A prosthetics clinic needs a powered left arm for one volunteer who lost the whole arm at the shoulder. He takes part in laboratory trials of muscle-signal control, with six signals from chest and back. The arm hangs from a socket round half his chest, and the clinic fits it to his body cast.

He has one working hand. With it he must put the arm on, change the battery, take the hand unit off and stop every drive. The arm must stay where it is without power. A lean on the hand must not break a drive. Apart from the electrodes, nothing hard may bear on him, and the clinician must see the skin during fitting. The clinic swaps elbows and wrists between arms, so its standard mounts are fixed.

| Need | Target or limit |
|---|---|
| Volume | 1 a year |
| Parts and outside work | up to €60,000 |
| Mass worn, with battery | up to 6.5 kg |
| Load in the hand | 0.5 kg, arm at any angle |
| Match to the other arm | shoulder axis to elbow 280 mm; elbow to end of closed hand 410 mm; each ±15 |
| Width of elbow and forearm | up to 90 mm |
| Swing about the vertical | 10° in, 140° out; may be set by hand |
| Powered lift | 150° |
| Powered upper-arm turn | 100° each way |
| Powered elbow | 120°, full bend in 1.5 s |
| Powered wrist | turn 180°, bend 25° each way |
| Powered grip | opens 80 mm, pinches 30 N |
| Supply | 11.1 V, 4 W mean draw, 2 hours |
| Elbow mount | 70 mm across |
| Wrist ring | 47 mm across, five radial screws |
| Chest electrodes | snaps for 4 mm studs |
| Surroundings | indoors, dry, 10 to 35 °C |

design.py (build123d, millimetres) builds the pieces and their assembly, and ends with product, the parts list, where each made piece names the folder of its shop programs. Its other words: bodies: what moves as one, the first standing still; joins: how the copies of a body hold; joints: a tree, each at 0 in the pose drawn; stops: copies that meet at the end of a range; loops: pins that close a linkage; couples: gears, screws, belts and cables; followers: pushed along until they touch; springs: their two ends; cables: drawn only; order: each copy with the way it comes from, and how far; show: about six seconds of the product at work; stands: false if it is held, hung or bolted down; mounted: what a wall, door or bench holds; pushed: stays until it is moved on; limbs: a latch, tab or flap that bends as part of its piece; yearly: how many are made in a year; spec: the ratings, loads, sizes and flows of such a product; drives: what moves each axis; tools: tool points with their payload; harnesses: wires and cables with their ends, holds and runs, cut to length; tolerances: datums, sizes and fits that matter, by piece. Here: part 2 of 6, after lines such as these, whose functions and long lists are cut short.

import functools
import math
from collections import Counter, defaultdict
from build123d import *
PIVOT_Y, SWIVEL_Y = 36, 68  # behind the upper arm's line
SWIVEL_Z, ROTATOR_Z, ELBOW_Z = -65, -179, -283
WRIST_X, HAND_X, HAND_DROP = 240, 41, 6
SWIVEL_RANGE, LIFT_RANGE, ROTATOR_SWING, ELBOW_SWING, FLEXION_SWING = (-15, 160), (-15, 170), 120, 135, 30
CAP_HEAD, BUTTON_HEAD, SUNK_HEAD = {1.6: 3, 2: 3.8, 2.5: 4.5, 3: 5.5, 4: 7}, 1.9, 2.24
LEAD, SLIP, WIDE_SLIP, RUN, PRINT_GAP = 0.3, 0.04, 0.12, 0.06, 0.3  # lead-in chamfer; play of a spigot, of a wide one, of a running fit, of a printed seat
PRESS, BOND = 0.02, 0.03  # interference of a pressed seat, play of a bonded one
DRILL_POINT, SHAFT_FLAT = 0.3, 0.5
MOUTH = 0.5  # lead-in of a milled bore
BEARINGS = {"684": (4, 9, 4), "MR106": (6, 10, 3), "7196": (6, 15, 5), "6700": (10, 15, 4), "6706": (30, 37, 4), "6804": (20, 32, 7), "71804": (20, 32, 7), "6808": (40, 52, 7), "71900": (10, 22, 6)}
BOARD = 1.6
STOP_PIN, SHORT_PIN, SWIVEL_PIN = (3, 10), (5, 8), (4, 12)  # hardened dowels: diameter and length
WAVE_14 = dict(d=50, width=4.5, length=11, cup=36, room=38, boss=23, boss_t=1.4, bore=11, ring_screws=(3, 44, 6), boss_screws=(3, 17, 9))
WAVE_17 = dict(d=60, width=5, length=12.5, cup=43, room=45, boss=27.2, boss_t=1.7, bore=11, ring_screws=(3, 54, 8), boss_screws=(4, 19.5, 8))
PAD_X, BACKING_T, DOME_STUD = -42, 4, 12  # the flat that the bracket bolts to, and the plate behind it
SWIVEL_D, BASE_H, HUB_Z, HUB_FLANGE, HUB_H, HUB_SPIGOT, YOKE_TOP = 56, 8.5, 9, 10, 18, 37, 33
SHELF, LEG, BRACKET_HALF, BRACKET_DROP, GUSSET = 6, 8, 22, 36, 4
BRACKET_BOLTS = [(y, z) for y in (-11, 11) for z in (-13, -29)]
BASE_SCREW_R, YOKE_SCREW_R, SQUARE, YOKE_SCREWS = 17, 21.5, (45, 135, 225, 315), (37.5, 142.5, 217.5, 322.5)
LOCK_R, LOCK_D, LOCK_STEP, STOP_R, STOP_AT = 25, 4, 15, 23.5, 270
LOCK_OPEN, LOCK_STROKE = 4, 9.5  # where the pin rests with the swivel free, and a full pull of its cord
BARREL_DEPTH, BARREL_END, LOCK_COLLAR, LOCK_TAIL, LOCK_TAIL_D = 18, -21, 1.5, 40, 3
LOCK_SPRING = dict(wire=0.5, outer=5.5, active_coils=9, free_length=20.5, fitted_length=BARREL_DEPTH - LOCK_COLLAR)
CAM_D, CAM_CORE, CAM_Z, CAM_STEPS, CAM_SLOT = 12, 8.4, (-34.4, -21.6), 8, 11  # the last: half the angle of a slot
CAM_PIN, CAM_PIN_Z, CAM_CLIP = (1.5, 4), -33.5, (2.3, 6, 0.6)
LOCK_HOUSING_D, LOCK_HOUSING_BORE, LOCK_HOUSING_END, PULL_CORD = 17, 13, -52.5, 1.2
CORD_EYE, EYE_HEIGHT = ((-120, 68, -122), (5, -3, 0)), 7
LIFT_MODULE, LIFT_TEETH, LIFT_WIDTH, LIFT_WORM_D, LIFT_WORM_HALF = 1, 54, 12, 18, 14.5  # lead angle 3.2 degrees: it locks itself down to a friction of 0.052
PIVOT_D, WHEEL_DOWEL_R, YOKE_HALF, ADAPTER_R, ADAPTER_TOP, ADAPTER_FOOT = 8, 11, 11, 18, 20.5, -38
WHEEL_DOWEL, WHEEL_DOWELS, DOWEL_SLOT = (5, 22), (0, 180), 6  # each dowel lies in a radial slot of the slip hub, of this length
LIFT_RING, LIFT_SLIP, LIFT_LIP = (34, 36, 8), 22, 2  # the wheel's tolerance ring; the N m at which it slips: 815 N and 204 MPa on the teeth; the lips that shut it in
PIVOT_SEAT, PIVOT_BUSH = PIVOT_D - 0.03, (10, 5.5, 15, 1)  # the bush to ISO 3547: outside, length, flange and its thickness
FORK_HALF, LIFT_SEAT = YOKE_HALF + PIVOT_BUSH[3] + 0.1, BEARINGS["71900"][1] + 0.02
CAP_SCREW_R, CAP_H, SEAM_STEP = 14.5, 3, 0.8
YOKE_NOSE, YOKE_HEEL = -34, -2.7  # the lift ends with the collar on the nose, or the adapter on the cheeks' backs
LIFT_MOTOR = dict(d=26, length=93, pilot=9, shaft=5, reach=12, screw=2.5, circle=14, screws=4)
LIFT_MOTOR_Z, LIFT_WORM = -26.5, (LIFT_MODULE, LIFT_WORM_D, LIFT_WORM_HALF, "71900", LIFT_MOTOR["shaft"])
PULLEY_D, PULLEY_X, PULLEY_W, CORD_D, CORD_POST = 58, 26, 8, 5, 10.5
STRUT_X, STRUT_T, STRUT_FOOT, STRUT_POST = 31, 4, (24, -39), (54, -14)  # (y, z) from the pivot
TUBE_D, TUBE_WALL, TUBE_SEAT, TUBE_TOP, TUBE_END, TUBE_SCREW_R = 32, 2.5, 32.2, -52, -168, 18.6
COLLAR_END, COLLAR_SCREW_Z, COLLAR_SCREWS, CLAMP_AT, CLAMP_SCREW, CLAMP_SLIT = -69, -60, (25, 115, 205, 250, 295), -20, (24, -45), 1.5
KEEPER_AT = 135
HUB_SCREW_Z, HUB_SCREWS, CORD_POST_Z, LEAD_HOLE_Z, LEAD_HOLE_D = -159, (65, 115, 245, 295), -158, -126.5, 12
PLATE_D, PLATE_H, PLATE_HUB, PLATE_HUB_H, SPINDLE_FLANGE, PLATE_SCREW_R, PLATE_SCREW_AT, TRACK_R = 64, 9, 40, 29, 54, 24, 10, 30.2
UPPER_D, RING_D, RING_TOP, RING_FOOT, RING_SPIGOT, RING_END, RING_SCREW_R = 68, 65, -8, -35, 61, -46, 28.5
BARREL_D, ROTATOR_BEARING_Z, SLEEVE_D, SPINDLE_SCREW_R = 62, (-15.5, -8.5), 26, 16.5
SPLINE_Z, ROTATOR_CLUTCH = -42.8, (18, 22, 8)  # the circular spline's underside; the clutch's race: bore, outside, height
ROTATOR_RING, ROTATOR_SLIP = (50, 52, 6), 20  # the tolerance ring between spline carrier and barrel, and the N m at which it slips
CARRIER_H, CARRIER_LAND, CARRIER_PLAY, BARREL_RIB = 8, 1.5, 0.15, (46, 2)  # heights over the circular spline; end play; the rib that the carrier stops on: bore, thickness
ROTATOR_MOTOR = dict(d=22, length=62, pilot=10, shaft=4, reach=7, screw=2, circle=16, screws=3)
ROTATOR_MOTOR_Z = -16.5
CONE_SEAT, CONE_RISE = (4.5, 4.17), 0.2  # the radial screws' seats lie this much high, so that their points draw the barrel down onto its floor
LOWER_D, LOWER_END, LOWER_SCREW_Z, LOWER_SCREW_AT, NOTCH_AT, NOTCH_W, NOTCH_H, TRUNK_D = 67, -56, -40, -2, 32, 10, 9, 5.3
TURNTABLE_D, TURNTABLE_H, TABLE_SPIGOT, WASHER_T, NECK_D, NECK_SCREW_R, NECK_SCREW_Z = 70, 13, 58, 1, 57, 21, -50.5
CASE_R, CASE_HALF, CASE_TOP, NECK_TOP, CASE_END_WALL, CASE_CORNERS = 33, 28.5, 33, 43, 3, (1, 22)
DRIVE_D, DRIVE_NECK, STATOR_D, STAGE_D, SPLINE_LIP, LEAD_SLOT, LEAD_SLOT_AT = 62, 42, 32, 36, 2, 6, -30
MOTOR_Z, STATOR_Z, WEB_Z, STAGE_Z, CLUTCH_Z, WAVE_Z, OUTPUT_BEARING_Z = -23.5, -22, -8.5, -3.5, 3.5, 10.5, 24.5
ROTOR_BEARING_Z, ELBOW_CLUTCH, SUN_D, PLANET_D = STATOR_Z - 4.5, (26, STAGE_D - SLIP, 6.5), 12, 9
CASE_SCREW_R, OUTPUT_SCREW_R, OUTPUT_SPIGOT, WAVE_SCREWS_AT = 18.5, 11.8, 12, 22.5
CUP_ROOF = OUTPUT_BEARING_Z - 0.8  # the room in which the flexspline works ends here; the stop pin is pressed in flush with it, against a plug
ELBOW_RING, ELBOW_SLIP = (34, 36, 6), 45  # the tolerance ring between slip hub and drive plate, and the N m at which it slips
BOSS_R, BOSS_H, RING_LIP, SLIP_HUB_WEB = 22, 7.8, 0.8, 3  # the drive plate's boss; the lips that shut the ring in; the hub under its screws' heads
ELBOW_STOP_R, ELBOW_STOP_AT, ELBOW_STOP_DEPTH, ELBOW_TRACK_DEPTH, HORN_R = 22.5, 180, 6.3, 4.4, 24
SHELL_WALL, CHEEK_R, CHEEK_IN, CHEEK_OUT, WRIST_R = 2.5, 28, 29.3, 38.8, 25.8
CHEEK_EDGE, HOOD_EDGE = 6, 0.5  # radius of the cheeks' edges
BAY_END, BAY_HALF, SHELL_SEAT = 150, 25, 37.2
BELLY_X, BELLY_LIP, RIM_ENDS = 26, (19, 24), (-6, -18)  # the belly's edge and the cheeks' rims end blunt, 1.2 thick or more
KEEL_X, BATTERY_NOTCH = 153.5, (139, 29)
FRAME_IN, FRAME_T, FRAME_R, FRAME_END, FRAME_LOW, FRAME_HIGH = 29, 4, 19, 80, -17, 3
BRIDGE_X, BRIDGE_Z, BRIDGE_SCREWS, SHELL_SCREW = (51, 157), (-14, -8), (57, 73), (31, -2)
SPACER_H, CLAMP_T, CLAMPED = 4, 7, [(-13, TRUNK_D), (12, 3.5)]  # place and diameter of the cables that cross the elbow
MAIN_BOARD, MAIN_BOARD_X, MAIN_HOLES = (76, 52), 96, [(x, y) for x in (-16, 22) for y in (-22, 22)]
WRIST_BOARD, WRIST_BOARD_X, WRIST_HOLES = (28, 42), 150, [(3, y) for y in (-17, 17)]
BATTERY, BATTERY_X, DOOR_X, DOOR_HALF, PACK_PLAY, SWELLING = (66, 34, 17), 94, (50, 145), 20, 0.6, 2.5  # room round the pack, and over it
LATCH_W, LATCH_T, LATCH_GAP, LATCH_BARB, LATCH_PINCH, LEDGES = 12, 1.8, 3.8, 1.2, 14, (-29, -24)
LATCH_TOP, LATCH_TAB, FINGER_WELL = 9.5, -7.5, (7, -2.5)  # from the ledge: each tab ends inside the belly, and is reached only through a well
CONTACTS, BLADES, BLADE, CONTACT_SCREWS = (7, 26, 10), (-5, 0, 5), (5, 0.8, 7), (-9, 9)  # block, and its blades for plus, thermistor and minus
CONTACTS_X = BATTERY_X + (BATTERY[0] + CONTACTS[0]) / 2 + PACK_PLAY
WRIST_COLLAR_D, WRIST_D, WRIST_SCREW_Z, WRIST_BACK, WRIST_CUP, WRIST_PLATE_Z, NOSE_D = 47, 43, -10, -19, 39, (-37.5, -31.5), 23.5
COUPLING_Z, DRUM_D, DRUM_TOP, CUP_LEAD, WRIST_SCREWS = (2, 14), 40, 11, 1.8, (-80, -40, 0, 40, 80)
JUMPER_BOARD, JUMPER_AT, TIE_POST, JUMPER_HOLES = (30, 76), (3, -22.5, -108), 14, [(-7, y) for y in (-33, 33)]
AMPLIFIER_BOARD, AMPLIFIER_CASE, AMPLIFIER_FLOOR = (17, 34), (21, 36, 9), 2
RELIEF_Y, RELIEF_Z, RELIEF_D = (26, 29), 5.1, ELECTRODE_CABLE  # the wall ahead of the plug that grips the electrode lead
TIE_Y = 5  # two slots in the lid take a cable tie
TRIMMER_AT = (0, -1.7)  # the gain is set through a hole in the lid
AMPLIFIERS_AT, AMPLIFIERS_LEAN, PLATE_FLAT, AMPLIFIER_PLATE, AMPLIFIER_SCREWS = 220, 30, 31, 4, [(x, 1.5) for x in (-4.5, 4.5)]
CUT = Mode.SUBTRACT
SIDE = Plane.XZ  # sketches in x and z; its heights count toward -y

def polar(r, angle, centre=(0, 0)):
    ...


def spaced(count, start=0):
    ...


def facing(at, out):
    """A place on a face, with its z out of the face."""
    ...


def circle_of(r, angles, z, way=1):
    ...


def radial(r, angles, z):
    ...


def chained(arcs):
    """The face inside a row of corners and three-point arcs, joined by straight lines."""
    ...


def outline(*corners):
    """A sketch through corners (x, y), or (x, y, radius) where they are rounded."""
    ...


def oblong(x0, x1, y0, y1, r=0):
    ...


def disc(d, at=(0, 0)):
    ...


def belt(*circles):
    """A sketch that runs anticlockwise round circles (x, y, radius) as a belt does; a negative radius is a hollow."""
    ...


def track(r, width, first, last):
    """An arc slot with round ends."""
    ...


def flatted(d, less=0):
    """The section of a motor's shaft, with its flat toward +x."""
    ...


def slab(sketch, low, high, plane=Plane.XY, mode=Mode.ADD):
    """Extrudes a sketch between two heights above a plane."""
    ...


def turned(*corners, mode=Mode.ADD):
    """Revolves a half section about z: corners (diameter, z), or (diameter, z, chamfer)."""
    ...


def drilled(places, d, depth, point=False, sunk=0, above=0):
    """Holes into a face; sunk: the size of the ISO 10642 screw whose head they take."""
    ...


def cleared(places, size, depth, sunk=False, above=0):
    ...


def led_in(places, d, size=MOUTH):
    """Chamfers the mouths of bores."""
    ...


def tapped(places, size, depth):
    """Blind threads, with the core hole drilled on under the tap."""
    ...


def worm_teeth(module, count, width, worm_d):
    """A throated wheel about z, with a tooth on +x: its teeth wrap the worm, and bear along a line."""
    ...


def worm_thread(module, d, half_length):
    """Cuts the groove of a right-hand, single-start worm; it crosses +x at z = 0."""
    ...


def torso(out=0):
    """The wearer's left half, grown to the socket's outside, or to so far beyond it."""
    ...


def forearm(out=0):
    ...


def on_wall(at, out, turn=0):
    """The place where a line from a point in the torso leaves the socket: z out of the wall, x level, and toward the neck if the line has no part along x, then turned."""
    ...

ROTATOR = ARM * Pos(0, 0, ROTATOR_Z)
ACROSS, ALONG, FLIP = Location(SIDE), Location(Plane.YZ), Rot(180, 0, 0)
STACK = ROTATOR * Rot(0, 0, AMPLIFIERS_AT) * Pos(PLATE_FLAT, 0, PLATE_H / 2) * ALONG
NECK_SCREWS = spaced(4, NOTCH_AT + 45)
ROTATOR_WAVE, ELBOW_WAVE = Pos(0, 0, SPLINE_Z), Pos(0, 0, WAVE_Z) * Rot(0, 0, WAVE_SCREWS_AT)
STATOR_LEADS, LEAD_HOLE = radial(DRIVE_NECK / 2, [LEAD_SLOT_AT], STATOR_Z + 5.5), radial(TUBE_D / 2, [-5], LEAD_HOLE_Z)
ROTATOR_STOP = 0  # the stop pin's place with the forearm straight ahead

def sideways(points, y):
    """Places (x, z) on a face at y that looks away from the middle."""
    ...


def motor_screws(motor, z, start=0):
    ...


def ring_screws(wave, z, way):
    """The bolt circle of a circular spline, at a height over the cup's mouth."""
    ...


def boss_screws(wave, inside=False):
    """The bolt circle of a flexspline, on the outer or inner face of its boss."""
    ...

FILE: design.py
def make_angle_bracket():
    r, inner = SWIVEL_D / 2, BRACKET_HALF - GUSSET
    with BuildPart() as bracket:
        slab(outline((PAD_X, -BRACKET_HALF), (r, -BRACKET_HALF, 20), (r, BRACKET_HALF, 20), (PAD_X, BRACKET_HALF)), -BRACKET_DROP, 0)
        slab(outline((PAD_X + LEG + 6, -BRACKET_DROP), (r + 5, -BRACKET_DROP), (r + 5, -SHELF), (6, -SHELF, 10)), -30, 30, SIDE, CUT)
        slab(oblong(PAD_X + LEG, 40, -inner, inner, 5.5), -BRACKET_DROP, -SHELF, mode=CUT)
        cleared(circle_of(BASE_SCREW_R, SQUARE, 0), 4, SHELF)
        drilled([Pos(-LOCK_R, 0, 0)], 8, SHELF)  # M8
        drilled([facing((PAD_X, y, z), (-1, 0, 0)) for y, z in BRACKET_BOLTS], 4, LEG + 0.5)  # M4
    return bracket.part


# ---------------------------------------------------------------- swivel
def make_swivel_base():
    top = HUB_Z + HUB_H - 0.2
    with BuildPart() as base:
        turned((0, 0), (SWIVEL_D, 0, 0.5), (SWIVEL_D, BASE_H, 0.5), (23, BASE_H), (23, HUB_Z), (20, HUB_Z), (20, top, 0.5), (0, top))
        slab(track(STOP_R, SWIVEL_PIN[0] + 0.2, STOP_AT + SWIVEL_RANGE[0], STOP_AT + SWIVEL_RANGE[1]), BASE_H - 2.5, BASE_H, mode=CUT)
        drilled(circle_of(BASE_SCREW_R, SQUARE, BASE_H), 4, BASE_H)  # M4
        drilled([Pos(-LOCK_R, 0, BASE_H)], LOCK_D, BASE_H)
        tapped([Pos(0, 0, top)], 4, 9)
    return base.part


def make_lock_hub():
    seat, width, step = BEARINGS["71804"][1] - PRESS, BEARINGS["71804"][2], range(*SWIVEL_RANGE, LOCK_STEP)
    with BuildPart() as hub:
        turned((seat, 0, LEAD), (SWIVEL_D, 0, LEAD), (SWIVEL_D, HUB_FLANGE, LEAD), (HUB_SPIGOT - SLIP, HUB_FLANGE), (HUB_SPIGOT - SLIP, HUB_H, 0.5), (seat, HUB_H, LEAD),
               (seat, HUB_H - width), (29, HUB_H - width), (29, width), (seat, width))
        drilled(circle_of(YOKE_SCREW_R, YOKE_SCREWS, HUB_FLANGE), 3, HUB_FLANGE)  # M3
        drilled(circle_of(LOCK_R, [180 - a for a in step], 0, -1), LOCK_D + 0.1, 4, point=True)
        drilled(circle_of(STOP_R, [STOP_AT], 0, -1), SWIVEL_PIN[0] - PRESS, HUB_FLANGE)
    return hub.part


def make_spacer(bearing, span):
    """Carries the screws' force from one inner ring of a pair of bearings to the other, past the balls."""
    bore, _, width = BEARINGS[bearing]
    return make_ring(bore + 0.1, bore + 3.5, span - 2 * width)


def make_swivel_spacer():
    return make_spacer("71804", HUB_H)


def make_wrist_spacer():
    return make_spacer("6804", 1.5 - WRIST_BACK)


def make_swivel_retainer():
    with BuildPart() as retainer:
        turned((0, 0), (23, 0), (23, 3.2, LEAD), (0, 3.2))
        cleared([Pos(0, 0, 3.2)], 4, 3.2, sunk=True)
    return retainer.part


def make_lock_pin():
    nose, tail, step, clip = LOCK_D - RUN, LOCK_TAIL_D - RUN, CAM_Z[1] + 0.2, CAM_Z[0] - 0.1
    with BuildPart() as pin:
        turned((0, -LOCK_TAIL), (tail, -LOCK_TAIL, LEAD), (tail, clip - 0.7), (CAM_CLIP[0], clip - 0.7), (CAM_CLIP[0], clip), (tail, clip), (tail, step), (nose, step),  # groove to DIN 6799
               (nose, -LOCK_COLLAR), (5.8, -LOCK_COLLAR), (5.8, 0), (nose, 0), (nose, HUB_Z + 3, 0.4), (0, HUB_Z + 3))
        drilled([facing((0, 0, -LOCK_TAIL), (0, 0, -1))], PULL_CORD + 0.1, 2.5, point=True)  # the cord comes up here, and is knotted at the side
        drilled(sideways([(0, 2.2 - LOCK_TAIL)], 2), PULL_CORD + 0.2, 4)
    return pin.part


def make_lock_barrel():
    d, bore = LOCK_HOUSING_BORE - SLIP, LOCK_D + 0.2
    with BuildPart() as barrel:
        turned((bore, BARREL_END), (d, BARREL_END, 0.5), (d, -SHELF), (7.2, -SHELF), (7.2, 1.3 - SHELF), (8, 1.3 - SHELF), (8, -0.2, LEAD), (6, -0.2), (6, -BARREL_DEPTH), (bore, -BARREL_DEPTH))  # M8 x 0.5
        for y in (-8, 5):
            slab(oblong(-8, 8, y, y + 3), BARREL_END, BARREL_END + 4, mode=CUT)  # flats for a 10 mm spanner
    return barrel.part


def cam_tooth(at, pull, last, way):
    """An upper (way 1) or lower tooth, whose 45 degree ramp leads the cam pin to that angle at that pull."""
    with BuildPart() as tooth:
        slab(outline((0, 0), polar(CAM_D, at + CAM_SLOT - 360 / CAM_STEPS), polar(CAM_D, at + last)) & disc(CAM_D), *CAM_Z)
        split(bisect_by=Plane((0, 0, CAM_PIN_Z + pull), z_dir=(*polar(1, at - 90), way)).offset(CAM_PIN[0] / 2))
    return tooth.part


def make_lock_cam():
    """Each pull of the cord turns it one step, as in a ballpoint pen: the cam pin then lies in a notch that holds the lock open, or in a slot that lets it shut."""
    steps = spaced(CAM_STEPS)
    teeth = [cam_tooth(at, LOCK_OPEN, CAM_SLOT if k % 2 else -CAM_SLOT, -1) for k, at in enumerate(steps)] + [cam_tooth(at + 180 / CAM_STEPS, LOCK_STROKE, CAM_SLOT, 1) for at in steps]
    with BuildPart() as cam:
        slab(disc(CAM_CORE), *CAM_Z)
        add(teeth)
        slab(disc(LOCK_TAIL_D + 0.2), *CAM_Z, mode=CUT)
    return cam.part


def make_lock_housing():
    floor, eye = -LOCK_TAIL - LOCK_STROKE, PULL_CORD + 0.4
    with BuildPart() as housing:  # its flared eye turns the cord's pull into the pin's line
        turned((eye, LOCK_HOUSING_END, 1.5), (LOCK_HOUSING_D, LOCK_HOUSING_END, 2), (LOCK_HOUSING_D, -SHELF, LEAD), (LOCK_HOUSING_BORE, -SHELF), (LOCK_HOUSING_BORE, floor), (eye, floor))
        drilled(radial(LOCK_HOUSING_D / 2, [0], CAM_PIN_Z), CAM_PIN[0], 3)
    return housing.part


def make_cord_eye():
    with BuildPart() as eye:
        slab(oblong(-3, 3, -9, 9, 2), -3, 2)
        add(Pos(0, 0, -0.05) * on_wall(*CORD_EYE).inverse() * torso(), mode=CUT)  # the foot follows the wall
        slab(outline((-6, 2), (6, 2), (3, EYE_HEIGHT + 3, 2), (-3, EYE_HEIGHT + 3, 2)), -2, 2, Plane.YZ)
        slab(disc(2 * PULL_CORD, (0, EYE_HEIGHT)), -2, 2, Plane.YZ, CUT)
    return eye.part


def make_spring(wire, outer, fitted_length, **coils):
    return make_ring(outer - 2 * wire, outer, fitted_length)


def make_lock_spring():
    return make_spring(**LOCK_SPRING)


def make_shoulder_yoke():
    foot, pivot, r = HUB_Z + HUB_FLANGE, (PIVOT_Y - SWIVEL_Y, -SWIVEL_Z), SWIVEL_D / 2
    lug = pivot[0] + STRUT_FOOT[0], pivot[1] + STRUT_FOOT[1]
    with BuildPart() as yoke:
        slab(belt((0, 0, r), (3 - STRUT_X, lug[0] + 4, 3), (3 - STRUT_X, lug[0] - 4, 3), (-8, YOKE_NOSE + 4, 4), (8, YOKE_NOSE + 4, 4), (STRUT_X - 3, lug[0] - 4, 3), (STRUT_X - 3, lug[0] + 4, 3)), foot, YOKE_TOP)
        cheek = belt((*pivot, 16), (-r - 3, YOKE_TOP + 5.5, -5.5), (-r - 6, YOKE_TOP - 1, 1), (YOKE_HEEL + 6.5, YOKE_TOP - 1, 1), (YOKE_HEEL, YOKE_TOP + 5.5, -5.5)) - oblong(-50, -r - 3.5, foot, YOKE_TOP + 5)
        for low in (-YOKE_HALF, LIFT_WIDTH / 2 + 0.1):
            slab(cheek, low, low + YOKE_HALF - LIFT_WIDTH / 2 - 0.1, Plane.YZ)
        turned((0, foot), (HUB_SPIGOT, foot), (HUB_SPIGOT, HUB_Z + HUB_H + 0.3), (26, HUB_Z + HUB_H + 0.3), (26, YOKE_TOP - 2.2), (0, YOKE_TOP - 2.2), mode=CUT)
        cleared(circle_of(YOKE_SCREW_R, YOKE_SCREWS, YOKE_TOP), 3, YOKE_TOP - foot)
        drilled([facing((YOKE_HALF, *pivot), (1, 0, 0))], PIVOT_D, 2 * YOKE_HALF)
        led_in([facing((YOKE_HALF, *pivot), (1, 0, 0))], PIVOT_D)
        dowels = [facing((YOKE_HALF, *polar(WHEEL_DOWEL_R, a, pivot)), (1, 0, 0)) for a in WHEEL_DOWELS]
        drilled(dowels, WHEEL_DOWEL[0], 2 * YOKE_HALF)
        led_in(dowels, WHEEL_DOWEL[0], LEAD)
        tapped([facing((way * STRUT_X, *lug), (way, 0, 0)) for way in (-1, 1)], 4, 8)
    return yoke.part


# ---------------------------------------------------------------- shoulder
def make_shoulder_worm_wheel():
    (seat, bore, _), top = LIFT_RING, [Pos(0, 0, LIFT_WIDTH / 2)]
    with BuildPart() as wheel:
        worm_teeth(LIFT_MODULE, LIFT_TEETH, LIFT_WIDTH, LIFT_WORM_D)
        drilled(top, seat + RUN, LIFT_WIDTH)
        drilled(top, bore, LIFT_WIDTH - LIFT_LIP + 0.2)
        led_in(top, bore)
    return wheel.part


def make_lift_slip_hub():
    """The pivot pin centres it, and the dowels take only its torque, on the flanks of two slots. Bore and slots are cut in one set-up."""
    (seat, bore, _), half = LIFT_RING, LIFT_WIDTH / 2
    land = half - LIFT_LIP
    with BuildPart() as hub:  # under overload the wheel turns on it, between the yoke's cheeks
        turned((PIVOT_D, -half, LEAD), (seat, -half, LEAD), (seat, land), (bore - RUN, land), (bore - RUN, half), (PIVOT_D, half, LEAD))
        with BuildSketch():
            with Locations([Rot(0, 0, a) * Pos(WHEEL_DOWEL_R, 0) for a in WHEEL_DOWELS]):
                SlotOverall(DOWEL_SLOT, WHEEL_DOWEL[0] + SLIP / 2)
        extrude(amount=half, both=True, mode=CUT)
    return hub.part


def worm_length(half):
    """Half the length of the thread, from half the distance between the bearings."""
    return round(half * 0.72)


def worm_blank(module, d, half, bearing):
    journal, _, width = BEARINGS[bearing]
    neck, tip, cut, end = min(d - 3.5 * module, journal + 3.5), d + 2 * module, worm_length(half), half + width
    upper = [(tip, cut, module), (neck, cut, 0.5), (neck, half), (journal, half), (journal, end, LEAD), (0, end)]
    with BuildPart() as blank:
        turned(*[(across, -z, *edge) for across, z, *edge in upper[::-1]], *upper)
    return blank.part


def make_worm(module, d, half, bearing, shaft):
    """A worm between two bearings; the motor's shaft enters its lower end."""
    blank, end = worm_blank(module, d, half, bearing), half + BEARINGS[bearing][2]
    with BuildPart() as worm:
        add(blank)
        worm_thread(module, d, worm_length(half))
        drilled([facing((-SHAFT_FLAT / 2, 0, -end), (0, 0, -1))], shaft - SHAFT_FLAT - 0.1, 1.5 * shaft + 2, point=True)
        slab(flatted(shaft), -end, 1.5 * shaft - end, mode=CUT)
    return worm.part


def make_shoulder_worm():
    return make_worm(*LIFT_WORM)


def make_forked_adapter():
    r, seat, gap = ADAPTER_R, LIFT_SEAT, FORK_HALF
    with BuildPart() as adapter:
        for y, low, high in ((SEAM_STEP, ADAPTER_FOOT, LIFT_MOTOR_Z), (0, LIFT_MOTOR_Z, ADAPTER_TOP)):  # a seam runs round its front where the motor begins
            slab(chained([[Vector(-r, y), Vector(0, y - r), Vector(r, y)], [Vector(r, r)], [Vector(-r, r)]]), low, high)
        slab(outline((0, -36), (r, -36), (r, -24, 6), (PIVOT_Y + 14, -9, 12), (PIVOT_Y + 14, 11, 12), (r, ADAPTER_TOP), (0, ADAPTER_TOP)), -r, r, Plane.YZ)
        slab(oblong(-gap, gap, -40, 30), -60, -r, SIDE, CUT)
        turned((0, ADAPTER_FOOT), (TUBE_D - SLIP, ADAPTER_FOOT), (TUBE_D - SLIP, TUBE_TOP + 0.5, MOUTH), (0, TUBE_TOP + 0.5))
        turned((0, ADAPTER_TOP), (seat, ADAPTER_TOP), (seat, -ADAPTER_TOP - 0.1), (19.5, -ADAPTER_TOP - 0.1), (19.5, LIFT_MOTOR_Z + 3), (LIFT_MOTOR["pilot"], LIFT_MOTOR_Z + 3),
               (LIFT_MOTOR["pilot"], LIFT_MOTOR_Z), (LIFT_MOTOR["d"] + 0.4, LIFT_MOTOR_Z), (LIFT_MOTOR["d"] + 0.4, TUBE_TOP), (0, TUBE_TOP), mode=CUT)
        slab(oblong(-7.2, 7.2, -26, 30, 5.3), -r, -13, SIDE, CUT)  # room for the wheel
        slab(oblong(-7.2, 7.2, -19, 19, 5.3), -r, -6, SIDE, CUT)
        drilled(motor_screws(LIFT_MOTOR, LIFT_MOTOR_Z + 3), 3.2, 3)
        tapped(circle_of(CAP_SCREW_R, SQUARE, ADAPTER_TOP), 2.5, 6.5)
        cheeks = [facing((way * r, PIVOT_Y, 0), (way, 0, 0)) for way in (-1, 1)]
        drilled(cheeks, PIVOT_BUSH[0], r)
        led_in(cheeks, PIVOT_BUSH[0])
        led_in([Pos(0, 0, ADAPTER_TOP)], seat)
        led_in([facing((0, 0, TUBE_TOP + 0.5), (0, 0, -1))], LIFT_MOTOR["d"] + 0.4)
        drilled(radial(TUBE_D / 2, [KEEPER_AT], CLAMP_SCREW[1]), 4.2, 3.5)  # takes the tip of the collar's keeper screw
    return adapter.part


def make_adapter_cap():
    r = ADAPTER_R
    with BuildPart() as cap:
        slab(chained([[Vector(-r, 0), Vector(0, -r), Vector(r, 0)], [Vector(r, 15)], [Vector(-r, 15)]]), 0, CAP_H)
        slab(disc(18), 0, 0.5, mode=CUT)
        cleared(circle_of(CAP_SCREW_R, SQUARE, CAP_H), 2.5, CAP_H, sunk=True)
    return cap.part


def make_pivot_pin():
    with BuildPart() as pin:
        turned((0, -STRUT_X), (PIVOT_SEAT, -STRUT_X, 0.5), (PIVOT_SEAT, STRUT_X, 0.5), (0, STRUT_X))
        tapped([facing((0, 0, way * STRUT_X), (0, 0, way)) for way in (-1, 1)], 4, 8)
    return pin.part


def make_cord_pulley():
    w, inner, outer, floor = PULLEY_W / 2, ADAPTER_R + 0.1 - PULLEY_X, STRUT_X - 0.1 - PULLEY_X, PULLEY_D - 6
    with BuildPart() as pulley:
        turned((PIVOT_D + 0.1, inner), (14, inner), (14, -w), (PULLEY_D, -w, LEAD), (PULLEY_D, 1.4 - w), (floor, 1.4 - w), (floor, w - 1.4), (PULLEY_D, w - 1.4), (PULLEY_D, w, LEAD), (16, w), (16, outer), (PIVOT_D + 0.1, outer))
    return pulley.part


def make_pulley_strut():
    with BuildPart() as strut:
        slab(belt((0, 0, 6.5), (*STRUT_FOOT, 6.5), (*STRUT_POST, 5), (STRUT_FOOT[0] + 2, STRUT_FOOT[1] + 15, -4)), 0, STRUT_T)
        cleared([Pos(0, 0, STRUT_T), Pos(*STRUT_FOOT, STRUT_T)], 4, STRUT_T)
        drilled([Pos(*STRUT_POST, STRUT_T)], 3, STRUT_T)  # M3
    return strut.part


def make_cord_post():
    with BuildPart() as post:
        turned((0, 0), (8, 0), (8, 2.5), (5.5, 2.5), (5.5, 8), (8, 8), (8, CORD_POST, LEAD), (0, CORD_POST))
        drilled([Pos(0, 0, CORD_POST)], 3.2, CORD_POST, sunk=3)
    return post.part


def make_arm_collar():
    ear = Rot(0, 0, CLAMP_AT)
    with BuildPart() as collar:
        slab(ear * belt((0, 0, 22), (25, -11, -3.2), (27, -3.5, 1.5), (27, 3.5, 1.5), (25, 11, -3.2)), TUBE_TOP, ADAPTER_FOOT)
        slab(disc(38), COLLAR_END, TUBE_TOP)
        slab(disc(TUBE_D), TUBE_TOP, ADAPTER_FOOT, mode=CUT)
        slab(disc(TUBE_SEAT), COLLAR_END, TUBE_TOP, mode=CUT)
        led_in([Pos(0, 0, ADAPTER_FOOT)], TUBE_D)
        led_in([facing((0, 0, COLLAR_END), (0, 0, -1))], TUBE_SEAT)
        slab(ear * oblong(0, 30, -CLAMP_SLIT / 2, CLAMP_SLIT / 2), COLLAR_END, ADAPTER_FOOT, mode=CUT)
        screw = [ear * place for place in sideways([CLAMP_SCREW], -4)]
        drilled(screw, 3, 15)  # M3
        cleared(screw, 3, 4)
        drilled(screw, 6, 0, above=12)
        drilled(radial(22, [KEEPER_AT], CLAMP_SCREW[1]), 4, 7)  # M4
        cleared(radial(TUBE_SCREW_R, COLLAR_SCREWS, COLLAR_SCREW_Z), 2.5, 4, sunk=True, above=0.5)
    return collar.part


def make_upper_arm_tube():
    with BuildPart() as tube:
        turned((TUBE_D - 2 * TUBE_WALL, TUBE_END), (TUBE_D, TUBE_END), (TUBE_D, TUBE_TOP), (TUBE_D - 2 * TUBE_WALL, TUBE_TOP))
        drilled(radial(TUBE_D / 2, COLLAR_SCREWS, COLLAR_SCREW_Z) + radial(TUBE_D / 2, HUB_SCREWS, HUB_SCREW_Z), 2.5, 3)  # M2.5
        drilled(LEAD_HOLE, LEAD_HOLE_D, 4)
    return tube.part


def make_board_saddle():
    (w, h), (x, y, z) = JUMPER_BOARD, JUMPER_AT
    with BuildPart() as saddle:
        slab(oblong(-w / 2, w / 2, -h / 2, h / 2, 2), -13, 0)
        slab(oblong(1.2 - w / 2, w / 2 - 1.2, 1.2 - h / 2, h / 2 - 1.2, 1), -3, 0, mode=CUT)
        for hole in JUMPER_HOLES:
            slab(disc(5, hole), -3, 0)
        drilled([Pos(hole) for hole in JUMPER_HOLES], 1.7, 5.5)
        slab(oblong(4, 14, -h / 2 - 8, 1 - h / 2), -3, -0.5)
        slab(oblong(4, 14, -h / 2 - 3.5, 1 - h / 2), -8, -3)
        slab(oblong(4, 14, -h / 2 - 8, -h / 2 - 1, 1), -3, TIE_POST)
        slab(oblong(-h / 2 - 6.2, -h / 2 - 2.8, TIE_POST - 4, TIE_POST - 2), 0, w, Plane.YZ, CUT)  # the trunk's tie passes here
        slab(disc(TUBE_D + 0.1, (-x, y)), -h, h, SIDE, CUT)
    return saddle.part


def make_cord_guard():
    with BuildPart() as guard:  # keeps the cords and the cable loop off the back of the tube
        slab(oblong(-22, 22, 5, 19.5, 1.5), -133, COLLAR_END - 1)
        slab(oblong(-20, 20, 7, 17.5), -133, COLLAR_END - 3, mode=CUT)
        slab(disc(TUBE_D + 0.1), -140, COLLAR_END, mode=CUT)
    return guard.part

def make_amplifier_case():
    (w, l, h), board = AMPLIFIER_CASE, AMPLIFIER_BOARD[0] / 2
    with BuildPart() as case:
        slab(oblong(-w / 2, w / 2, 0, h, 1), -RELIEF_Y[1], l / 2, SIDE)
        slab(oblong(0.8 - board, board - 0.8, 1.2, h - 1.2), -RELIEF_Y[0], l, SIDE, CUT)
        slab(oblong(-board - 0.2, board + 0.2, AMPLIFIER_FLOOR, AMPLIFIER_FLOOR + BOARD + PRINT_GAP), -AMPLIFIER_BOARD[1] / 2, l, SIDE, CUT)
        slab(oblong(-6, 6, l / 2 - 2, RELIEF_Y[0]), h / 2, h, mode=CUT)
        slab(belt((0, RELIEF_Z, RELIEF_D / 2), (0, h + 2, RELIEF_D / 2)), -RELIEF_Y[1], -RELIEF_Y[0], SIDE, CUT)
        for x in (-3.6, 2):
            slab(oblong(x, x + 1.6, TIE_Y - 1.7, TIE_Y + 1.7), h / 2, h, mode=CUT)
        drilled([Pos(*TRIMMER_AT, h)], 2.4, 2)
    return case.part


def make_amplifier_plate():
    with BuildPart() as plate:
        slab(outline((9, -4, 2), (9, 6, 2), (-20, 6, 6), (-36, -6, 2), (-24, -26, 2), (-16, -22, 2), (-16, -4, 2)), 0, AMPLIFIER_PLATE)
        cleared([Pos(x, y, AMPLIFIER_PLATE) for x, y in AMPLIFIER_SCREWS], 2.5, AMPLIFIER_PLATE, sunk=True)
    return plate.part


def make_board(size, holes=(), hole=2.7):
    with BuildPart() as board:
        slab(oblong(-size[0] / 2, size[0] / 2, -size[1] / 2, size[1] / 2), 0, BOARD)
        if holes:
            drilled([Pos(x, y, BOARD) for x, y in holes], hole, BOARD)
    return board.part


def make_patch(length, width, thickness):
    with BuildPart() as patch:
        slab(oblong(-length / 2, length / 2, -width / 2, width / 2, 1), 0, thickness)
    return patch.part


def make_ring(bore, outside, height):
    with BuildPart() as ring:
        turned((bore, 0), (outside, 0), (outside, height), (bore, height))
    return ring.part


# ---------------------------------------------------------------- humeral rotator
def make_mounting_plate():
    seat, ends = TUBE_END - ROTATOR_Z, (ROTATOR_STOP - ROTATOR_SWING, ROTATOR_STOP + ROTATOR_SWING)
    with BuildPart() as plate:
        turned((SPINDLE_FLANGE, 0, LEAD), (PLATE_D, 0), (PLATE_D, PLATE_H, 1), (PLATE_HUB, PLATE_H), (PLATE_HUB, PLATE_HUB_H, 1), (TUBE_SEAT, PLATE_HUB_H, 0.5), (TUBE_SEAT, seat), (24, seat), (24, 4), (SPINDLE_FLANGE, 4))
        slab(track(TRACK_R + 0.7, 5, ends[0] + 1.4, ends[1] - 1.4), 0, 2.5, mode=CUT)  # the stop pin's track
        slab(Rot(0, 0, AMPLIFIERS_AT) * oblong(PLATE_FLAT, 40, -15, 15), 0, PLATE_H, mode=CUT)
        cleared(circle_of(PLATE_SCREW_R, spaced(6, PLATE_SCREW_AT), PLATE_H), 2.5, PLATE_H, sunk=True)
        cleared(radial(TUBE_SCREW_R, HUB_SCREWS, HUB_SCREW_Z - ROTATOR_Z), 2.5, 5, sunk=True, above=1.5)
        drilled(radial(PLATE_HUB / 2, (0, 180), CORD_POST_Z - ROTATOR_Z), 3, 5)  # M3
        tapped([ROTATOR.inverse() * STACK * Pos(at) for at in AMPLIFIER_SCREWS], 2.5, 4.8)
    return plate.part


def make_rotator_spindle():
    (low, high), face, pilot = ROTATOR_BEARING_Z, SPLINE_Z + WAVE_14["length"], WAVE_14["bore"] - SLIP / 2
    with BuildPart() as spindle:  # the bearing's seat and the flexspline's pilot are one piece
        turned((7, face - 1.3), (pilot, face - 1.3, LEAD), (pilot, face), (WAVE_14["boss"], face), (WAVE_14["boss"], face + 1), (31, face + 1, LEAD), (31, low - 4), (43, low - 4, LEAD), (43, low), (40, low),
               (40, high - 0.1, 0.5), (SLEEVE_D, high - 0.1, LEAD), (SLEEVE_D, face + 5), (7, face + 5))
        drilled([ROTATOR_WAVE * place for place in boss_screws(WAVE_14)], 3, 5)  # M3
        tapped(circle_of(SPINDLE_SCREW_R, spaced(6), high - 0.1), 3, 8.3)
    return spindle.part


def make_motor_sleeve():
    bore, z, seat, ring = ROTATOR_MOTOR["d"] + 0.2, ROTATOR_MOTOR_Z, ROTATOR_CLUTCH[1] + BOND, ROTATOR_BEARING_Z[1]
    nose, tube, flange = z - 2 - ROTATOR_CLUTCH[2], SLEEVE_D - SLIP, SPINDLE_FLANGE - SLIP
    with BuildPart() as sleeve:  # its collar clamps the bearing's inner ring on the spindle
        turned((ROTATOR_MOTOR["pilot"], z - 2), (seat, z - 2), (seat, nose, LEAD), (tube, nose, 0.5), (tube, ring), (43, ring), (43, 0), (flange, 0), (flange, 4, 0.5), (bore, 4, LEAD), (bore, z), (ROTATOR_MOTOR["pilot"], z))
        cleared([place * FLIP for place in motor_screws(ROTATOR_MOTOR, z - 2)], 2, 2, sunk=True)
        cleared(circle_of(SPINDLE_SCREW_R, spaced(6), 4), 3, 4 - ring, sunk=True)
        drilled(circle_of(PLATE_SCREW_R, spaced(6, PLATE_SCREW_AT), 4), 2.5, 4)  # M2.5
    return sleeve.part


def make_upper_end_piece():
    spigot, ring, face = BEARINGS["6808"][1] - WIDE_SLIP, ROTATOR_BEARING_Z[1], RING_TOP + 0.15  # the screws draw the spigot onto the bearing's outer ring before this face closes
    with BuildPart() as piece:
        turned((49, ring), (spigot, ring, 0.2), (spigot, face), (UPPER_D, face, LEAD), (UPPER_D, -0.5, 0.8), (49, -0.5))
        cleared(circle_of(RING_SCREW_R, spaced(6), -0.5), 2.5, 8, sunk=True)
        drilled(circle_of(TRACK_R, [ROTATOR_STOP + 90], -0.5), STOP_PIN[0] - PRESS, 8)
    return piece.part


def make_rotator_barrel():
    spigot, seat, face, bore = RING_SPIGOT - RUN, BEARINGS["6808"][1] + BOND, SPLINE_Z + WAVE_14["width"], ROTATOR_RING[1]
    (rib, thickness), stop, mouth = BARREL_RIB, face + CARRIER_H, bore + 2 * MOUTH
    with BuildPart() as barrel:  # holds the bearing and the spline carrier on one axis, and carries the lower arm; its long lead-in closes the tolerance ring
        turned((mouth, RING_END, 0.5), (spigot, RING_END, 0.5), (spigot, RING_FOOT + 0.5), (BARREL_D, RING_FOOT + 0.5, LEAD), (BARREL_D, RING_TOP, LEAD), (seat, RING_TOP, 0.2), (seat, ROTATOR_BEARING_Z[0]),
               (49, ROTATOR_BEARING_Z[0]), (49, stop + thickness), (rib, stop + thickness), (rib, stop), (bore, stop), (bore, face), (mouth, face - 2))
        tapped(circle_of(RING_SCREW_R, spaced(6), RING_TOP), 2.5, 10)
        drilled(radial(LOWER_D / 2, spaced(6, LOWER_SCREW_AT), LOWER_SCREW_Z + CONE_RISE), *CONE_SEAT, point=True)
    return barrel.part


def make_spline_carrier():
    (seat, bore, _), face, foot = ROTATOR_RING, SPLINE_Z + WAVE_14["width"], RING_END + CARRIER_PLAY
    land, top = face + CARRIER_LAND, face + CARRIER_H
    with BuildPart() as carrier:  # under overload the barrel turns on it; the barrel's rib and the lower end piece shut it in
        turned((WAVE_14["d"], foot, LEAD), (bore - SLIP, foot), (bore - SLIP, land, LEAD), (seat, land), (seat, top, LEAD), (WAVE_14["room"], top, LEAD), (WAVE_14["room"], face), (WAVE_14["d"], face))
        drilled([ROTATOR_WAVE * place for place in ring_screws(WAVE_14, WAVE_14["width"], -1)], 3, CARRIER_H)  # M3
    return carrier.part


def make_rotator_housing():
    return make_ring(BARREL_D + 0.2, RING_D, RING_TOP - RING_FOOT)


def cable_way(inner, outer):
    return Rot(0, 0, NOTCH_AT) * belt((inner, 0, NOTCH_W / 2), (outer, 0, NOTCH_W / 2))


def make_lower_end_piece():
    with BuildPart() as piece:  # its lower face is the elbow's standard mount
        turned((0, LOWER_END + 2.3), (TABLE_SPIGOT, LOWER_END + 2.3), (TABLE_SPIGOT, LOWER_END, LEAD), (LOWER_D, LOWER_END, LEAD), (LOWER_D, RING_FOOT, LEAD), (RING_SPIGOT, RING_FOOT, LEAD), (RING_SPIGOT, RING_END), (0, RING_END))
        slab(cable_way(15, 40), LOWER_END, LOWER_END + NOTCH_H, mode=CUT)
        cleared(circle_of(NECK_SCREW_R, NECK_SCREWS, RING_END), 4, 12)
        drilled(circle_of(NECK_SCREW_R, NECK_SCREWS, RING_END), 8, RING_END - NECK_SCREW_Z)
        drilled(radial(LOWER_D / 2, spaced(6, LOWER_SCREW_AT), LOWER_SCREW_Z), 4, 4)  # M4
    return piece.part


def make_trunk_grommet():
    with BuildPart() as grommet:  # slit, so that it goes round the laid trunk
        slab(oblong(-NOTCH_W / 2, NOTCH_W / 2, -NOTCH_H / 2, NOTCH_H / 2, 0.5) - disc(TRUNK_D) - oblong(-0.25, 0.25, -NOTCH_H, 0), 0, 5)
    return grommet.part


def make_friction_washer():
    return make_ring(TABLE_SPIGOT + 0.5, TURNTABLE_D - 1, WASHER_T)


def make_turntable():
    top = LOWER_END - WASHER_T
    foot, roof, bore = top - TURNTABLE_H, ELBOW_Z - ROTATOR_Z + NECK_TOP, NECK_D + PRINT_GAP
    with BuildPart() as table:  # bolted fast onto the inserts, as the rotator does its work; its friction washers only fill the seams
        turned((0, roof), (bore, roof), (bore, foot, 0.5), (TURNTABLE_D, foot, 0.5), (TURNTABLE_D, top, 0.5), (TABLE_SPIGOT - WIDE_SLIP, top), (TABLE_SPIGOT - WIDE_SLIP, top + 3, 0.5), (0, top + 3))
        slab(cable_way(15, 40), top, top + 3, mode=CUT)
        slab(cable_way(15, 22), roof, top, mode=CUT)
        cleared(circle_of(NECK_SCREW_R, NECK_SCREWS, top + 3), 4, 8)
        drilled(radial(TURNTABLE_D / 2, [-12], foot + 7), 4, 7)  # M4
    return table.part


# ---------------------------------------------------------------- elbow
def make_elbow_case():
    r, bore, top = CASE_R, DRIVE_D + PRINT_GAP, CASE_TOP - PRINT_GAP
    with BuildPart() as case:
        loft([Pos(0, 0, z) * oblong(0.2 - r, r - 0.2, -CASE_HALF, CASE_HALF, corner) for z, corner in zip((0, top), CASE_CORNERS)], ruled=True)  # it rounds off toward the turntable
        slab(disc(2 * r), -CASE_HALF, CASE_HALF, SIDE)
        turned((0, top), (NECK_D - 0.1, top), (NECK_D - 0.1, NECK_TOP, 0.8), (0, NECK_TOP))
        slab(disc(bore), CASE_END_WALL - CASE_HALF, CASE_HALF, SIDE, CUT)
        slab(disc(16.5), -CASE_HALF, 0, SIDE, CUT)
        cleared([ACROSS * place for place in circle_of(CASE_SCREW_R, spaced(6), -CASE_HALF, -1)], 2.5, CASE_END_WALL, sunk=True)
        drilled(circle_of(NECK_SCREW_R, NECK_SCREWS, NECK_TOP), 5, 10.5)
        drilled([Pos(0, -CLUTCH_Z, NECK_TOP)], 6, 20)
        slab(cable_way(15, 21.5), 14, NECK_TOP, mode=CUT)
        slab(outline((0, 0), polar(45, -80), polar(45, -15)), -21, -5, SIDE, CUT)  # the cable leaves here for the forearm
    return case.part


def make_drive_sleeve():
    seat, room, lip = WAVE_17["d"], WAVE_17["room"], WAVE_Z + SPLINE_LIP
    with BuildPart() as sleeve:
        turned((STATOR_D, MOTOR_Z, LEAD), (DRIVE_NECK, MOTOR_Z, LEAD), (DRIVE_NECK, -2), (DRIVE_D, -2, 0.8), (DRIVE_D, lip), (seat, lip, LEAD), (seat, WAVE_Z), (room, WAVE_Z), (room, WAVE_Z - 1), (STAGE_D, WAVE_Z - 1, LEAD),
               (STAGE_D, STAGE_Z), (7.5, STAGE_Z), (7.5, WEB_Z + 4.1), (9, WEB_Z + 4.1), (9, WEB_Z), (STATOR_D, WEB_Z))
        tapped(circle_of(CASE_SCREW_R, spaced(6), MOTOR_Z, -1), 2.5, 8)
        tapped([ELBOW_WAVE * place for place in ring_screws(WAVE_17, 0, 1)], 3, 8)
        drilled(radial(DRIVE_D / 2, [90], CLUTCH_Z), 6 - PRESS, 14)
        slot = belt((0, STATOR_LEADS[0].position.Z, LEAD_SLOT / 2), (0, MOTOR_Z - LEAD_SLOT, LEAD_SLOT / 2))
        slab(slot, STATOR_D / 2 - 1, DRIVE_NECK / 2, Plane.YZ.rotated((0, 0, LEAD_SLOT_AT)), CUT)  # open to the mouth: the stator's leads slide in with it
    return sleeve.part


def make_motor_cap():
    face, spigot, seat = CASE_END_WALL - CASE_HALF, STATOR_Z - 0.5, ROTOR_BEARING_Z
    with BuildPart() as cap:
        turned((0, -FRAME_IN - FRAME_T), (10 - BOND, -FRAME_IN - FRAME_T, LEAD), (10 - BOND, -FRAME_IN), (11.5, -FRAME_IN), (11.5, -CASE_HALF), (16, -CASE_HALF, LEAD), (16, face), (DRIVE_NECK, face, LEAD), (DRIVE_NECK, MOTOR_Z),
               (STATOR_D - SLIP, MOTOR_Z), (STATOR_D - SLIP, spigot, LEAD), (9, spigot), (9, seat), (7.5, seat), (7.5, seat - 0.4), (0, seat - 0.4))
        cleared(circle_of(CASE_SCREW_R, spaced(6), MOTOR_Z), 2.5, 3)
    return cap.part


def make_rotor_shaft():
    z = STATOR_Z
    with BuildPart() as shaft:
        turned((0, ROTOR_BEARING_Z), (4, ROTOR_BEARING_Z, LEAD), (4, z - 0.5), (5.5, z - 0.5), (5.5, z), (10, z), (10, z + 1), (8 - SLIP, z + 1), (8 - SLIP, WEB_Z - 0.5, LEAD), (5.5, WEB_Z - 0.5), (5.5, WEB_Z), (4, WEB_Z),
               (4, STAGE_Z + 5, LEAD), (0, STAGE_Z + 5))
        slab(oblong(2 - SHAFT_FLAT, 3, -3, 3), STAGE_Z, STAGE_Z + 5, mode=CUT)
    return shaft.part


def make_output_cap():
    seat, face, ledge = BEARINGS["6706"][1] + BOND, WAVE_Z + WAVE_17["width"], CUP_ROOF
    with BuildPart() as cap:
        turned((WAVE_17["room"], face), (WAVE_17["d"], face), (WAVE_17["d"], face - SPLINE_LIP, LEAD), (DRIVE_D, face - SPLINE_LIP), (DRIVE_D, CASE_HALF, LEAD), (seat, CASE_HALF, LEAD), (seat, OUTPUT_BEARING_Z),
               (35, OUTPUT_BEARING_Z), (35, ledge), (WAVE_17["room"], ledge))
        cleared([ELBOW_WAVE * place for place in ring_screws(WAVE_17, CASE_HALF - WAVE_Z, 1)], 3, CASE_HALF - face, sunk=True)
        drilled(circle_of(ELBOW_STOP_R, [ELBOW_STOP_AT], CASE_HALF), SHORT_PIN[0] - PRESS, ELBOW_STOP_DEPTH)
    return cap.part


def make_output_hub():
    face, pilot, seat, ledge = WAVE_Z + WAVE_17["length"], WAVE_17["bore"] - SLIP / 2, BEARINGS["6706"][0] - BOND, CUP_ROOF
    with BuildPart() as hub:  # joins the flexspline's boss to the slip hub
        turned((0, face - 1.5), (pilot, face - 1.5, LEAD), (pilot, face), (WAVE_17["boss"], face), (WAVE_17["boss"], ledge), (32, ledge), (32, OUTPUT_BEARING_Z), (seat, OUTPUT_BEARING_Z), (seat, FRAME_IN, LEAD),
               (OUTPUT_SPIGOT - SLIP, FRAME_IN), (OUTPUT_SPIGOT - SLIP, FRAME_IN + 3, LEAD), (0, FRAME_IN + 3))
        drilled([ELBOW_WAVE * place for place in boss_screws(WAVE_17)], 4, FRAME_IN - face)  # M4
        drilled(circle_of(OUTPUT_SCREW_R, spaced(8), FRAME_IN), 3, FRAME_IN - face)  # M3
    return hub.part


def make_slip_hub():
    (seat, bore, _), land = ELBOW_RING, BOSS_H - RING_LIP
    with BuildPart() as hub:  # under overload the drive plate turns on it; its lip keeps ring and plate on
        turned((OUTPUT_SPIGOT, 0, LEAD), (seat, 0, LEAD), (seat, land), (bore - RUN, land), (bore - RUN, BOSS_H), (OUTPUT_SPIGOT, BOSS_H))
        cleared(circle_of(OUTPUT_SCREW_R, spaced(8), BOSS_H), 3, BOSS_H)
        drilled(circle_of(OUTPUT_SCREW_R, spaced(8), BOSS_H), CAP_HEAD[3] + 1, BOSS_H - SLIP_HUB_WEB)
    return hub.part


# ---------------------------------------------------------------- forearm
def frame_plate(outer):
    """A side plate of the forearm's frame, with its outer face at that height."""
    way = 1 if outer else -1
    slab(belt((0, 0, FRAME_R), (FRAME_END - 4, FRAME_LOW + 4, 4), (FRAME_END - 4, FRAME_HIGH - 4, 4), (27, FRAME_HIGH + 8, -8)), 0, FRAME_T)
    cleared([facing((x, sum(BRIDGE_Z) / 2, outer), (0, 0, way)) for x in BRIDGE_SCREWS], 3, FRAME_T, sunk=True)
    drilled([Pos(*SHELL_SCREW, FRAME_T)], 3, FRAME_T)  # M3


def make_drive_plate():
    (seat, bore, _), top = ELBOW_RING, [Pos(0, 0, BOSS_H)]
    with BuildPart() as plate:
        frame_plate(FRAME_T)
        slab(disc(2 * HORN_R) - disc(FRAME_R), 0, FRAME_T)
        fillet([edge for edge in plate.edges().filter_by(Axis.Z) if abs(math.hypot(edge.center().X, edge.center().Y) - HORN_R) < 0.01], 3)
        slab(disc(2 * BOSS_R), FRAME_T, BOSS_H)
        slab(track(ELBOW_STOP_R, SHORT_PIN[0] + 1, ELBOW_STOP_AT + 90 - ELBOW_SWING + 1, ELBOW_STOP_AT + 90 - 1), 0, ELBOW_TRACK_DEPTH, mode=CUT)  # the stop pin runs between two horns
        drilled(top, seat + RUN, BOSS_H)
        drilled(top, bore, BOSS_H - RING_LIP)
        led_in(top, bore)
    return plate.part


def make_idle_plate():
    with BuildPart() as plate:
        frame_plate(0)
        drilled([Pos(0, 0, FRAME_T)], BEARINGS["6700"][1] + BOND, FRAME_T)
        led_in([FLIP], BEARINGS["6700"][1] + BOND, LEAD)
    return plate.part


def board_screws():
    return [(MAIN_BOARD_X + x, y) for x, y in MAIN_HOLES] + [(WRIST_BOARD_X + x, y) for x, y in WRIST_HOLES]


def clamp_screws(x):
    return [facing((x, y, sum(BRIDGE_Z) / 2), (-1, 0, 0)) for y in (-5, 5)]


def make_cable_clamp():
    x, (low, high) = BRIDGE_X[0], BRIDGE_Z
    with BuildPart() as clamp:
        slab(oblong(x - CLAMP_T, x, -18, 17, 1), low, high)
        for y, d in CLAMPED:
            slab(belt((x - d / 2, y, d / 2), (x + d, y, d / 2)), low, high, mode=CUT)
        cleared(clamp_screws(x - CLAMP_T), 3, CLAMP_T)
    return clamp.part


def pack_outline(r=0):
    x, y = (size / 2 + PACK_PLAY for size in BATTERY[:2])
    return oblong(BATTERY_X - x, BATTERY_X + x, -y, y, r)


def door_ends():
    """Each at the height of its ledge, with its x toward the door's middle."""
    return [Pos(x, 0, z) * Rot(0, 0, turn) for x, z, turn in zip(DOOR_X, LEDGES, (0, 180))]


def make_forearm_bridge():
    (x0, x1), (low, high) = BRIDGE_X, BRIDGE_Z
    half = [(x0, FRAME_IN), (FRAME_END, FRAME_IN, 4), (124, 25, 4), (x1, 21, 4)]
    with BuildPart() as bridge:
        slab(outline(*[(x, -y, *r) for x, y, *r in half], *half[::-1]), low, high)
        for window in ((63, 94), (101, 124)):
            slab(oblong(*window, -13, 13, 6), low, high, mode=CUT)
        slab(pack_outline(5.5), low, low + SWELLING, mode=CUT)
        slab(disc(22, BATTERY_NOTCH), low, high, mode=CUT)  # the battery's plug passes here
        tapped(clamp_screws(x0), 3, 6.5)
        drilled([Pos(x, y, high) for x, y in board_screws()], 2.5, high - low)  # M2.5
        drilled([Pos(KEEL_X, 0, high)], 3, high - low)  # M3
        cleared([Pos(CONTACTS_X, y, high) for y in CONTACT_SCREWS], 2.5, high - low, sunk=True)
        for way in (-1, 1):
            tapped(sideways([(x, (low + high) / 2) for x in BRIDGE_SCREWS], way * FRAME_IN), 3, 7.5)
    return bridge.part


def belly_screws(along):
    return [facing((x, 0, BRIDGE_Z[0] - 4), (0, 0, -1)) for x in along]


def door_outline(gap=0):
    return oblong(DOOR_X[0] - gap, DOOR_X[1] + gap, -DOOR_HALF - gap, DOOR_HALF + gap, 6 + gap)


def make_forearm_shell():
    pocket, w = FRAME_IN + FRAME_T + 0.1, FRAME_R + PRINT_GAP
    cheek, full = (Solid.revolve(outline((0, CHEEK_IN), (CHEEK_R, CHEEK_IN, 1), (CHEEK_R, CHEEK_OUT, edge), (0, CHEEK_OUT)), 360, Axis.Y) for edge in (CHEEK_EDGE, HOOD_EDGE))
    section = outline((CHEEK_IN, -CHEEK_R), (CHEEK_OUT, -CHEEK_R, CHEEK_EDGE), (CHEEK_OUT, CHEEK_R, CHEEK_EDGE), (CHEEK_IN, CHEEK_R))
    hood = Solid.extrude(Plane.YZ * section, (-40, 0, 0)) & full  # at the back, the inner cheek's edge fills out over the way in of the drive plate's boss
    keel = Solid.make_cylinder(5, 30, Plane((KEEL_X, 0, BRIDGE_Z[0] - 30)))
    (well, roof), half = FINGER_WELL, LATCH_W / 2 + 0.6
    ledges = [end * Solid.make_box(well + 4, 2 * half + 4, 20, Plane((-well - 2, -half - 2, -20))) for end in door_ends()]
    lip = [(0, CHEEK_IN), (BELLY_LIP[0], CHEEK_IN), (BELLY_X, BELLY_LIP[1])]
    with BuildPart() as shell:
        add(forearm())
        add(forearm(-SHELL_WALL) & Solid.make_box(250, 2 * CHEEK_IN, 100, Plane((WRIST_X - 275, -CHEEK_IN, -50))) - keel - ledges, mode=CUT)
        slab(outline((WRIST_X, -50), (WRIST_X, 40), (BAY_END + 5, 40), (80, 16, 200), (40, 8, 40), (4, 8), (4, -24), (BELLY_X, -33), (BELLY_X, -50)), -50, 50, SIDE, Mode.INTERSECT)
        add([cheek, FLIP * cheek])
        add(FLIP * hood)
        slab(outline((0, -CHEEK_IN), (90, -CHEEK_IN), (BAY_END, -BAY_HALF, 3), (BAY_END, BAY_HALF, 3), (90, CHEEK_IN), (0, CHEEK_IN)), 0, 50, mode=CUT)
        slab(outline((-40, -w), (0, -w), (FRAME_END + 1, FRAME_LOW - PRINT_GAP), (FRAME_END + 1, FRAME_HIGH + PRINT_GAP), (24, FRAME_HIGH + PRINT_GAP + 0.6), (12, w, 14), (-40, w)), -pocket, pocket, SIDE, CUT)
        slab(belt((0, 0, HORN_R + 1.6), (-40, 0, HORN_R + 1.6)), 0, pocket + 0.5, SIDE, CUT)
        slab(belt((0, 0, BOSS_R + PRINT_GAP), (-40, 0, BOSS_R + PRINT_GAP)), 0, FRAME_IN + BOSS_H + PRINT_GAP, SIDE, CUT)
        for x, span in zip(RIM_ENDS, ((0, pocket + 0.5), (-pocket, 0))):
            slab(oblong(-40, x, -CHEEK_R, CHEEK_R), *span, SIDE, CUT)
        slab(outline(*[(x, -y) for x, y in lip], *lip[::-1]), -50, 0, mode=CUT)
        slab(disc(2 * CASE_R + 2), -CHEEK_IN, CHEEK_IN, SIDE, CUT)
        slab(disc(BEARINGS["6700"][1]), -pocket - 0.8, 0, SIDE, CUT)
        cleared(belly_screws([KEEL_X]), 3, 4)
        drilled(belly_screws([KEEL_X]), 6.2, 0, above=25)
        slab(disc(WRIST_COLLAR_D + PRINT_GAP), WRIST_X - 26, WRIST_X, Plane.YZ, CUT)
        slab(door_outline(PRINT_GAP), -50, -20, mode=CUT)
        for end in door_ends():
            slab(oblong(-well, 5, -half, half, 4), -20, roof, Plane(end), CUT)
        for way in (-1, 1):
            cleared(sideways([SHELL_SCREW], way * SHELL_SEAT), 3, 6)
            drilled(sideways([SHELL_SCREW], way * SHELL_SEAT), 6.2, 0, above=3)
        drilled([Pos(WRIST_X, 0, 0) * Rot(0, 90, 0) * place for place in radial(WRIST_R + 1, WRIST_SCREWS, WRIST_SCREW_Z)], 6, 5)
    return shell.part
